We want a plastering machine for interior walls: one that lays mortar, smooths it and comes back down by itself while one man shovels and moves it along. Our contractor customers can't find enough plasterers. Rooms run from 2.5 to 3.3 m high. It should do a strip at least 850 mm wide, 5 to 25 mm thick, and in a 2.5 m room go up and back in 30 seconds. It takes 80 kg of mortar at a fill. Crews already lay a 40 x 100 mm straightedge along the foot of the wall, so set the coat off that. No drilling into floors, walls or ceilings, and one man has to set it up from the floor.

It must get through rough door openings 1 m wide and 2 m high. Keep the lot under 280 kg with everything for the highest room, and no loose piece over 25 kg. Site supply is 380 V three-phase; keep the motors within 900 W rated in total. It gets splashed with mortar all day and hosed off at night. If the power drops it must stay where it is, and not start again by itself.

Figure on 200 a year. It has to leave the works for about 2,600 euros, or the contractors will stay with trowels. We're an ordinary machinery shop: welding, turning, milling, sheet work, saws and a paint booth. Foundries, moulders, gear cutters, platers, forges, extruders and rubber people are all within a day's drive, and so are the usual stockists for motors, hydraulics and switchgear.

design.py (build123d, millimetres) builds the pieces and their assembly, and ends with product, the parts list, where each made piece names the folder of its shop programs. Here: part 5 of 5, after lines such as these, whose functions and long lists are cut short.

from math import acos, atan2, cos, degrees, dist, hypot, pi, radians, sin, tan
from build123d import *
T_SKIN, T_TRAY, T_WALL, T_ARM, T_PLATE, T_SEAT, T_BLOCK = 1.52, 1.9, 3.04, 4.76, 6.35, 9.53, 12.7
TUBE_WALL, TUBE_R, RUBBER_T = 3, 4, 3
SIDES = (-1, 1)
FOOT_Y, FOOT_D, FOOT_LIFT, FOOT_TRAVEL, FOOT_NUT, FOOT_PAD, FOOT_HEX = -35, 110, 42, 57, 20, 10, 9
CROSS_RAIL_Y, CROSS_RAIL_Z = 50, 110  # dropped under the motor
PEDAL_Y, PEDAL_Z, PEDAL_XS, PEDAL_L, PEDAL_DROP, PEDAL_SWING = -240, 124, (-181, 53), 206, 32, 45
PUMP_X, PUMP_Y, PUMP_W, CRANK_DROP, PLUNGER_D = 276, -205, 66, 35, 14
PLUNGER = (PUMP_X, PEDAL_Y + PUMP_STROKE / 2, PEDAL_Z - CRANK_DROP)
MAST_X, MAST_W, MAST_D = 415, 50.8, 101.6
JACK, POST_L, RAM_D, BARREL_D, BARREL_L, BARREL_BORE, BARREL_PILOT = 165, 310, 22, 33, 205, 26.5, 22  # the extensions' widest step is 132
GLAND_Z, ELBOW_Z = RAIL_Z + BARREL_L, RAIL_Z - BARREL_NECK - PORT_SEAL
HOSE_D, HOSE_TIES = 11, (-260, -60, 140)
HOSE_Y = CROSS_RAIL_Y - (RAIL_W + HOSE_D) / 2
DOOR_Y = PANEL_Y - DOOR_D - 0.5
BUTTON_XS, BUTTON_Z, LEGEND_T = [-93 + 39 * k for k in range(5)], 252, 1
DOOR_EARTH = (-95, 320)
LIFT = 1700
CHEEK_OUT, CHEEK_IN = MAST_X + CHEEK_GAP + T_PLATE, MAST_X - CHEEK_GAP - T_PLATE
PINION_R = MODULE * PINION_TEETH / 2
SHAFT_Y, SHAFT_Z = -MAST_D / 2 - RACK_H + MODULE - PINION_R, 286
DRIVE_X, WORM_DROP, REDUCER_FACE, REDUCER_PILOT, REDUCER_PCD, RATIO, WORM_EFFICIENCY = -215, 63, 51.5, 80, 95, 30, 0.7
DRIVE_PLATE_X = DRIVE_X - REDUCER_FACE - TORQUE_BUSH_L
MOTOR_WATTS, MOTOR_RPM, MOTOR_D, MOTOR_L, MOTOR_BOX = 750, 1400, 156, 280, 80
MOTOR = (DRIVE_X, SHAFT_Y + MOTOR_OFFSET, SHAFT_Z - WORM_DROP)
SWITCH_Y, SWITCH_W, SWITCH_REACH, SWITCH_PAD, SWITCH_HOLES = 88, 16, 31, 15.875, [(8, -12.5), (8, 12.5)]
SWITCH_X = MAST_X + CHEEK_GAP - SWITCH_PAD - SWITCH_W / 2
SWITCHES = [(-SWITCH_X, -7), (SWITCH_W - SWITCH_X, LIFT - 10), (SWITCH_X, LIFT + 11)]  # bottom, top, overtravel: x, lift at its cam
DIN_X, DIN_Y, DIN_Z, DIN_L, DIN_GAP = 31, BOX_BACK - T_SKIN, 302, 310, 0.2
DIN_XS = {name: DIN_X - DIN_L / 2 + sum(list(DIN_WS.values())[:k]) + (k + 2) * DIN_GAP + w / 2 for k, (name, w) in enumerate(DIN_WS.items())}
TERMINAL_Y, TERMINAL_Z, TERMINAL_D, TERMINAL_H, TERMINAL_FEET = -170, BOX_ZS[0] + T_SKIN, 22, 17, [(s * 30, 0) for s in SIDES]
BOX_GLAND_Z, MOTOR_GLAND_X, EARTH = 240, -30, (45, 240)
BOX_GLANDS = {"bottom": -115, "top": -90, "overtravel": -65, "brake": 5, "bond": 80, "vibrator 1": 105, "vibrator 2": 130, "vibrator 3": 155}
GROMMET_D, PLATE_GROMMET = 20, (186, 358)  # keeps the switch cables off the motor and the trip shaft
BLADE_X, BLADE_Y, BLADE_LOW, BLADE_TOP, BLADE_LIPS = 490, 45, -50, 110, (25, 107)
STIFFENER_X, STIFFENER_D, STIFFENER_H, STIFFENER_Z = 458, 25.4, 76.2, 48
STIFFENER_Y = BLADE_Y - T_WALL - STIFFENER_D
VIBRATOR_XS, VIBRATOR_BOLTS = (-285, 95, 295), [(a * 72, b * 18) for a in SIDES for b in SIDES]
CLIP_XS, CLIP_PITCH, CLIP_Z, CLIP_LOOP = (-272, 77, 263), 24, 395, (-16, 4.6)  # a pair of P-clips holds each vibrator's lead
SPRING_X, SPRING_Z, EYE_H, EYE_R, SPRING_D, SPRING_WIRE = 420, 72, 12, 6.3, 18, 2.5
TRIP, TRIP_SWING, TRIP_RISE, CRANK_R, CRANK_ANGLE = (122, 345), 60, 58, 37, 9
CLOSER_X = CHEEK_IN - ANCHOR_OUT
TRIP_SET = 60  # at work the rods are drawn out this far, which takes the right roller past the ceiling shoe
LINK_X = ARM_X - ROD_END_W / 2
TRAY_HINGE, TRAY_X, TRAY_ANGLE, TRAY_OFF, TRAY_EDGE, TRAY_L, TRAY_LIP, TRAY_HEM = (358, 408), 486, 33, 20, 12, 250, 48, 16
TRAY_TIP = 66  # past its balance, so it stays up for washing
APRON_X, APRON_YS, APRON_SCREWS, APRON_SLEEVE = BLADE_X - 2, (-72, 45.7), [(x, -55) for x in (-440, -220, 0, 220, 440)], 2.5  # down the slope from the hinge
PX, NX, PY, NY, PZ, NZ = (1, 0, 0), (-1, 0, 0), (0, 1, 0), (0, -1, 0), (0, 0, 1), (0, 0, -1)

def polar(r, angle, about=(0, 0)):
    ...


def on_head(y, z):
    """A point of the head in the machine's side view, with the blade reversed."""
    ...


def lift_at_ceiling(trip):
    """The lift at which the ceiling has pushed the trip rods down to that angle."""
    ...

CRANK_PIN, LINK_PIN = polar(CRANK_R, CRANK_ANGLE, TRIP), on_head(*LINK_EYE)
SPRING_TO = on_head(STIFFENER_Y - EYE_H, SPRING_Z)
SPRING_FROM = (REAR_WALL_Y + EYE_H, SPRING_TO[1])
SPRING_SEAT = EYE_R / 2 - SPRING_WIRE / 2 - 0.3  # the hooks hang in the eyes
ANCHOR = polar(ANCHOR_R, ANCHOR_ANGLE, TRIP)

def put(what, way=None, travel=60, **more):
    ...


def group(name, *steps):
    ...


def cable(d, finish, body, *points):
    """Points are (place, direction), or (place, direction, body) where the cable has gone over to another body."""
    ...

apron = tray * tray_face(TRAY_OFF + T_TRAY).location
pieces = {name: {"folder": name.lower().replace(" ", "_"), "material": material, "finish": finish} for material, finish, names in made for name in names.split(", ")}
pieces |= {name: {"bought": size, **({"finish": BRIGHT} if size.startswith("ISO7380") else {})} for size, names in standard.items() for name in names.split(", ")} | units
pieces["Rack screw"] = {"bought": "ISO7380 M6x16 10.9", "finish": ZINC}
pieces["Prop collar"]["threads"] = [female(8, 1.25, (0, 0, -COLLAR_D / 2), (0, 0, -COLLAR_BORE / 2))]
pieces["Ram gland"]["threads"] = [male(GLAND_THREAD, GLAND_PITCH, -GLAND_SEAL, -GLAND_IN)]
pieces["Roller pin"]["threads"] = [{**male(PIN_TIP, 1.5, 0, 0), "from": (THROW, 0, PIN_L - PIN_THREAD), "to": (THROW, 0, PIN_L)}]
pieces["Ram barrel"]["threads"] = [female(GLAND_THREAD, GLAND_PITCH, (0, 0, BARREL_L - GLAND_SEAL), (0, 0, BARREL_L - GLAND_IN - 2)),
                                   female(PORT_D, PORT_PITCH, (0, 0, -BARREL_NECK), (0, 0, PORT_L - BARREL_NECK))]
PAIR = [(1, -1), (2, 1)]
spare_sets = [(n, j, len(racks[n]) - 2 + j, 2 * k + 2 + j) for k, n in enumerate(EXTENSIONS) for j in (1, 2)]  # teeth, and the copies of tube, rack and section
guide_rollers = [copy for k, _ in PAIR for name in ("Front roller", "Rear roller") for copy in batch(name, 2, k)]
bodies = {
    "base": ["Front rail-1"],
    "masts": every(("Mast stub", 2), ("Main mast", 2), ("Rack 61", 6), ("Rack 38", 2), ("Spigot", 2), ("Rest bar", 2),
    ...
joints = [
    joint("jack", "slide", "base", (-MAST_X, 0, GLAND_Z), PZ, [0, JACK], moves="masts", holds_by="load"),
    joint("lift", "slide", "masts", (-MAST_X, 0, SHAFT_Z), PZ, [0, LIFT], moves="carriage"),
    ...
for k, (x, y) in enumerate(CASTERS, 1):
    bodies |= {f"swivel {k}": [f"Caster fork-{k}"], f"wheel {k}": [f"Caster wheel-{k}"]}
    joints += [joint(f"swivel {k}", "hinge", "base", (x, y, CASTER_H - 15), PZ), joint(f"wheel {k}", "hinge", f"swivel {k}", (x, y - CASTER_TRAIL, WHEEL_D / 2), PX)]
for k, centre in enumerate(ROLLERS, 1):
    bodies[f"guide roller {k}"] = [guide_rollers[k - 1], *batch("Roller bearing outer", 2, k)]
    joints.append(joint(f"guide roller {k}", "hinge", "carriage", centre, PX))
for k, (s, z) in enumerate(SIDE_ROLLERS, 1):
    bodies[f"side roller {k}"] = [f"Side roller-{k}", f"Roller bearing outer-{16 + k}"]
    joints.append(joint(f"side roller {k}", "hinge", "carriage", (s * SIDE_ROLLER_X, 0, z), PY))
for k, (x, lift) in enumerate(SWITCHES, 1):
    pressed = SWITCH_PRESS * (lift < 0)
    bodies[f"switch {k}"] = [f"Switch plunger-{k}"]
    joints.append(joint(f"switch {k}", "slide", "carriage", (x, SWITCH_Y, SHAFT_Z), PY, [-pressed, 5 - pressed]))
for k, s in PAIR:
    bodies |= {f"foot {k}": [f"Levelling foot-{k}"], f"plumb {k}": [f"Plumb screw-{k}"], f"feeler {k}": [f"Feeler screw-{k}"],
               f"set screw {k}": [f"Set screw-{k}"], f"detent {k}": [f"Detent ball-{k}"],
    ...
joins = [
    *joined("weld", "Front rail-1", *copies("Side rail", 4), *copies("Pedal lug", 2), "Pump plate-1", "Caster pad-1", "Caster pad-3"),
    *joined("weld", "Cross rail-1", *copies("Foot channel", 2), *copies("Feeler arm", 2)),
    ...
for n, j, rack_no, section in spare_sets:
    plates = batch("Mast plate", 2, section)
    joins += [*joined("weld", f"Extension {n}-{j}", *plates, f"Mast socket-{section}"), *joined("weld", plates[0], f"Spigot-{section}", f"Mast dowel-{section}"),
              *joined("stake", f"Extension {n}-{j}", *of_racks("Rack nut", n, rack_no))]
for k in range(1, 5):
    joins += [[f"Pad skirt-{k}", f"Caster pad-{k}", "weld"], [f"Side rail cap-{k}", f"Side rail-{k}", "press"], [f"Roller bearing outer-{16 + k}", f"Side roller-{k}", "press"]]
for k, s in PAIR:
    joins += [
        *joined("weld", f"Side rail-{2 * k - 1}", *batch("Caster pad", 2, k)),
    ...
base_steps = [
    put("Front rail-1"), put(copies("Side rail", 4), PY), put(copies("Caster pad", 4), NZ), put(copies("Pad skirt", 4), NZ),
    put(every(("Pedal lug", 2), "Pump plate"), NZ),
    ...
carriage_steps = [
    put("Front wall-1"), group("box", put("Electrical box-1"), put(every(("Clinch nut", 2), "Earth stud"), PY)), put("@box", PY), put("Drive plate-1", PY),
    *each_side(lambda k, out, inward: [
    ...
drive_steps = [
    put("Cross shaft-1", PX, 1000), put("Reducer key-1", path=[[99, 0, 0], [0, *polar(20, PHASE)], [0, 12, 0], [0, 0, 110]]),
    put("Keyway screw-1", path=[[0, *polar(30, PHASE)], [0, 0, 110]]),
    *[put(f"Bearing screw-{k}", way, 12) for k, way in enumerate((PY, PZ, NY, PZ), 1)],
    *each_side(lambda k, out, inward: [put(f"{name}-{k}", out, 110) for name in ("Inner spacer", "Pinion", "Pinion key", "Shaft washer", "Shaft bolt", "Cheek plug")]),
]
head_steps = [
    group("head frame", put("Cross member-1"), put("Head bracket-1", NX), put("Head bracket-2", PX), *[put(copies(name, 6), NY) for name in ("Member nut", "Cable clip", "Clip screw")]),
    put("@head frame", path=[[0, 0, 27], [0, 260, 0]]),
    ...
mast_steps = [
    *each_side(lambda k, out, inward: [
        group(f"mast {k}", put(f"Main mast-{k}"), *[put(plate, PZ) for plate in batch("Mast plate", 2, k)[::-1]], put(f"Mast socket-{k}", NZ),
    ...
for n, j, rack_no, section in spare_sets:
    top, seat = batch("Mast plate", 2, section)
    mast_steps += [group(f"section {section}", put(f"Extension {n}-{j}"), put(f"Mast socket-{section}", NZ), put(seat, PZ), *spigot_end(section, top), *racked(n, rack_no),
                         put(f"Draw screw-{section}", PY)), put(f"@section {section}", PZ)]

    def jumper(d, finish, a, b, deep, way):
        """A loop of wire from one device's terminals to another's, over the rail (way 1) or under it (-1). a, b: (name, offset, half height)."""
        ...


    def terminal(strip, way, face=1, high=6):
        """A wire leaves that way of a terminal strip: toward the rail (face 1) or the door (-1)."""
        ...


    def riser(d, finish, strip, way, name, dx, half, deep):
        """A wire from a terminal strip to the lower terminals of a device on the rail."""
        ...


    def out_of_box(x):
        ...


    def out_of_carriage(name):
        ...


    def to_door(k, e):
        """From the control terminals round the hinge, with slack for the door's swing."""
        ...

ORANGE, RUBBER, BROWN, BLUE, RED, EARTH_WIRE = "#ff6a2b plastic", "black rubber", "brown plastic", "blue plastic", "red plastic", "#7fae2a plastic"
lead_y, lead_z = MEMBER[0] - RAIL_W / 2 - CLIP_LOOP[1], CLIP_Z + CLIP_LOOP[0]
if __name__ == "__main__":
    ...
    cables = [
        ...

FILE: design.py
        jumper(3, BLUE, ("breaker", 27, 41), ("supply", 5, 42), 34, 1),
        jumper(3, RED, ("phase", 5, 42), ("line", -4, 38.5), 42, 1),
        jumper(5, BROWN, ("line", 4, 38.5), ("up", 4, 38.5), 48, -1),
        jumper(5, BROWN, ("up", -4, 38.5), ("down", -4, 38.5), 56, -1),
        jumper(3, BROWN, ("line", -13, 38.5), ("vibration", 0, 42), 41, 1),
        jumper(5, "black plastic", ("up", 4, 38.5), ("relay", 15, 38), 54, 1),
        jumper(5, "black plastic", ("down", -4, 38.5), ("relay", 0, 38), 47, 1),
        jumper(3, BLUE, ("up", 13, 38.5), ("down", 13, 38.5), 18, 1),
        jumper(3, RED, ("up", -13, 38.5), ("cycle", 0, 42), 27, 1),
        jumper(3, RED, ("down", -13, 38.5), ("timer", 0, 42), 12, 1),
        *[riser(2, RED, "control", *wire) for wire in ((1, "timer", -4, 42, 30), (5, "cycle", 0, 42, 30), (7, "supply", -5, 42, 30), (9, "supply", 5, 42, 30), (10, "vibration", 0, 42, 26),
                                                       (13, "relay", -15, 38, 30), (14, "down", -13, 38.5, 24), (15, "up", -13, 38.5, 27), (16, "line", -13, 38.5, 30))],
        cable(3, EARTH_WIRE, "carriage", terminal("mains", 1), ((EARTH[0] + 6, DIN_Y - 2, EARTH[1]), (-1, 1, 0))),
        cable(3, EARTH_WIRE, "carriage", terminal("mains", 1, -1), *[((x, -212, TERMINAL_Z + 4), NX) for x in (70, -100)], *[((-133, -212, z), PZ) for z in (260, 328)],
              ((-116, DOOR_Y + 18, 340), (1, -0.5, 0), "door"), ((DOOR_EARTH[0], DOOR_Y + T_SKIN + 2, DOOR_EARTH[1] + 6), NZ, "door")),
        *[cable(d, RUBBER, "carriage", ((DIN_XS[name] + dx, DIN_Y - 44, DIN_Z - half), NZ), *out_of_box(x), ((-90, y, 305), (-1, 0.3, 0.4)), ((DRIVE_X + MOTOR_BOX / 2, y + 12, MOTOR[2] + 100), NX))
          for d, name, dx, half, x, y in ((9, "relay", 12, 38, MOTOR_GLAND_X, 30), (5, "down", 10, 38.5, BOX_GLANDS["brake"], 60))],
        *[cable(5, RUBBER, "carriage", terminal("control", way), *out_of_box(BOX_GLANDS[name]), ((BOX_GLANDS[name], 110, 300), (0, 1, 0.6)),
                *[((u, PLATE_GROMMET[0] + 3 * e, PLATE_GROMMET[1]), NX) for u in (-180, DRIVE_PLATE_X, -CHEEK_IN - 10)],
                ((x, PLATE_GROMMET[0] - 10, SHAFT_Z + 22), (0, -0.5, -1)), ((x, SWITCH_Y + 49, SHAFT_Z), NY))
          for (x, _), name, way, e in zip(SWITCHES, ("bottom", "top"), (2, 6), (1, -1))],
        cable(5, RUBBER, "carriage", terminal("control", 11), *out_of_box(BOX_GLANDS["overtravel"]), ((-20, 100, 250), (0.7, 1, 0.2)), ((60, 186, 262), (1, 0.3, 0.2)),
              ((215, 195, 290), (1, 0, 0.7)), *[((u, *PLATE_GROMMET), PX) for u in (CHEEK_IN - 70, CHEEK_IN + 10)],
              ((SWITCH_X, PLATE_GROMMET[0] - 10, SHAFT_Z + 22), (0, -0.5, -1)), ((SWITCH_X, SWITCH_Y + 49, SHAFT_Z), NY)),
        *[cable(6, RUBBER, "carriage", terminal("mains", k + 2), *out_of_carriage(f"vibrator {k}"),
                *[((clip + e * dx, lead_y, lead_z), (e, 0, 0)) for dx in (-CLIP_PITCH, CLIP_PITCH)], ((clip + e * 62, 335, 325), (0, 0.4, -1)),
                ((x + e * 25, 380, 272), (-e, 1, 0)), ((x, *on_head(STIFFENER_Y - 36, STIFFENER_Z - 28)), PZ, "head"))
          for k, (x, clip, e) in enumerate(zip(VIBRATOR_XS, CLIP_XS, (-1, 1, 1)), 1)],
        cable(3, EARTH_WIRE, "carriage", terminal("mains", 2), *out_of_carriage("bond"), ((-10, 360, 280), PY),
              ((VIBRATOR_XS[1] + VIBRATOR_BOLTS[0][0], *on_head(STIFFENER_Y - 7, STIFFENER_Z + VIBRATOR_BOLTS[0][1] - 5)), (0, 0.3, 1), "head")),
        *[cable(2, colour, "carriage", *to_door(k, e), ((x + 5 * e, DOOR_Y + 42, 272), (0.5, 1, -0.4), "door"),
                ((x + 5 * e, DOOR_Y + 50, 260), NZ, "door"), ((x + 5 * e, DOOR_Y - LEGEND_T + 38, BUTTON_Z), NY, "door"))
          for k, x in enumerate(BUTTON_XS) for e, colour in zip(SIDES, (BLUE, RED))],
        # Hydraulic hoses, from the pump to the rams
        cable(HOSE_D, RUBBER, "base", ((PUMP_X + 16, PUMP_Y + 108, 134), PY), ((PUMP_X + 24, 90, 134), PY), ((355, 150, 138), PX), ((MAST_X, 95, 134), NY), ((MAST_X, 31, ELBOW_Z - 16), NY)),
        cable(HOSE_D, RUBBER, "base", ((PUMP_X - 16, PUMP_Y + 108, 134), PY), ((170, HOSE_Y, CROSS_RAIL_Z), NX), ((-265, HOSE_Y, CROSS_RAIL_Z), NX), ((-310, HOSE_Y, 134), (-1, 0.3, 0.5)), ((-332, 50, 138), (-0.2, 1, 0)), ((-335, 110, 138), PY),
              ((-375, 150, 138), NX), ((-MAST_X, 105, 134), NY), ((-MAST_X, 31, ELBOW_Z - 16), NY)),
    ]

    LIFT_SPEED = MOTOR_RPM / RATIO / 60 * 2 * pi * PINION_R
    LIFT_FORCE = MOTOR_WATTS * WORM_EFFICIENCY / LIFT_SPEED * 1000
    on_the_floor = {f"{name} {k}": 360 * FOOT_LIFT / pitch for name, pitch in (("foot", 2.5), ("plumb", 2)) for k in (1, 2)}
    product = {
        "name": "Rack-climbing wall plastering machine",
        "yearly": 200,
        "pieces": pieces,
        "bodies": bodies,
        "joins": joins,
        "joints": joints,
        "stops": [
            {"joint": "jack", "at": 0, "between": ["Mast stub-1", "Mast seat-1"]}, {"joint": "jack", "at": JACK, "between": ["Ram washer-1", "Ram gland-1"]},
            {"joint": "lift", "at": 0, "between": ["Outer cheek-1", "Rest bar-1"]}, {"joint": "lift", "at": LIFT, "between": ["Rear roller-2", "Stop block-1"]},
            {"joint": "trip", "at": 0, "between": ["Trip arm-1", "Stop pin-1"]}, {"joint": "trip", "at": TRIP_SWING, "between": ["Trip arm-1", "Stop pin-1"]},
            {"joint": "tray", "at": 0, "between": ["Tray leg-1", "Deck-1"]}, {"joint": "tray", "at": TRAY_TIP, "between": ["Tray rib-1", "Cross member-1"]},
            {"joint": "pedal", "at": 0, "between": ["Pump plunger-1", "Pump body-1"]},
        ],
        "loops": [*[{"between": [f"link {k}", "head"], "at": (s * LINK_X, *LINK_PIN), "axis": PX} for k, s in PAIR],
                  {"between": ["gas spring rod", "trip"], "at": (CLOSER_X, *ANCHOR), "axis": PX},
                  {"between": ["pedal", "plunger"], "type": "slot", "at": PLUNGER, "axis": PX, "along": (0, *polar(1, PEDAL_SWING / 2 - 90))}],
        # Both pinions and the loaded rollers run on from the stubs to each further section
        "couples": [{"follows": "cross shaft", "drive": "lift", "ratio": degrees(1 / PINION_R), "between": ["Pinion-1", "Rack 38-1"]},
                    {"follows": "rotor", "drive": "cross shaft", "ratio": RATIO, "between": ["Reducer worm-1", "Reducer wheel-1"], "unit": True},
                    *[{"follows": f"guide roller {k}", "drive": "lift", "between": [guide_rollers[k - 1], f"Mast stub-{(k + 3) // 4}"], "friction": True} for k in (2, 3, 6, 7)]],
        "followers": [{"joint": f"switch {k}", "between": [f"Switch plunger-{k}", f"Switch cam-{k}"], "toward": -1} for k in (1, 2, 3)]
                     + [{"joint": f"detent {k}", "between": [f"Detent ball-{k}", f"Trip arm-{k}"], "toward": -1} for k in (1, 2)]
                     + [{"joint": "apron", "between": ["apron", "Blade-1"], "toward": -1}],
        "limbs": [{"name": "apron", "of": "Apron-1", "box": [[-BLADE_X, -TRAY_EDGE, -1], [BLADE_X, APRON_YS[1] + 1, RUBBER_T + 1]],
                   "at": tuple((apron * Pos(0, -TRAY_EDGE, RUBBER_T / 2)).position), "axis": PX, "range": [-16, 100]}],
        "springs": [{"copy": f"Head spring-{k}", "from": ["carriage", (s * SPRING_X, SPRING_FROM[0] + SPRING_SEAT, SPRING_FROM[1])],
                     "to": ["head", (s * SPRING_X, SPRING_TO[0] - SPRING_SEAT, SPRING_TO[1])]} for k, s in PAIR],
        "rolls": {"along": PY, "wheels": [[f"wheel {k}", f"Caster wheel-{k}"] for k in range(1, 5)]},
        "drives": [{"joint": "lift", "by": ["Motor case-1", "Motor rotor-1"], "rated": LIFT_FORCE // 100 * 100, "peak": LIFT_FORCE // 100 * 150, "speed": round(LIFT_SPEED), "brake": True}],
        "tools": [{"on": "Blade-1", "at": (0, *on_head(0, BLADE_TOP)), "payload_kg": 80}],
        "carries": [{"on": ["Tray-1"], "newtons": 800}],
        "cables": cables,
        "beside": [f"Extension {n}-{j}" for n, j, _, _ in spare_sets],
        "order": [*base_steps, group("carriage", *carriage_steps), put("@carriage", PZ, 450), *drive_steps, *head_steps, *mast_steps],
        "show": [
            {"move": {"pedal": PEDAL_SWING, "set screw 1": 180, "set screw 2": 180, **on_the_floor}, "seconds": 0.6},
            {"move": {"pedal": 0, "jack": 80, "rod 1": TRIP_SET, "rod 2": TRIP_SET}, "seconds": 0.6},
            {"move": {"trip": TRIP_SWING, "set screw 1": 0, "set screw 2": 0}, "seconds": 0.6},
            {"move": {"lift": lift_at_ceiling(TRIP_SWING)}, "seconds": 1.8, "steady": True},
            {"move": {"lift": lift_at_ceiling(24), "trip": 24}, "seconds": 0.3, "steady": True},
            {"move": {"trip": 0}, "seconds": 0.3},
            {"move": {"lift": 0}, "seconds": 2, "steady": True},
            {"move": {"tray": TRAY_TIP, "jack": 0, "release": 40}, "seconds": 0.6},
            {"move": {"tray": 0, "release": 0}, "seconds": 0.4},
        ],
        "spec": {"grams": 230000, "volts": 380, "watts": 900,
                 "loads": [{"on": "Blade-1", "newtons": 700, "way": (0, -1, -1)}, {"on": "Pedal rung-2", "newtons": 800, "way": NZ}, {"in": "Ram barrel-1", "bar": 80}]},
    }
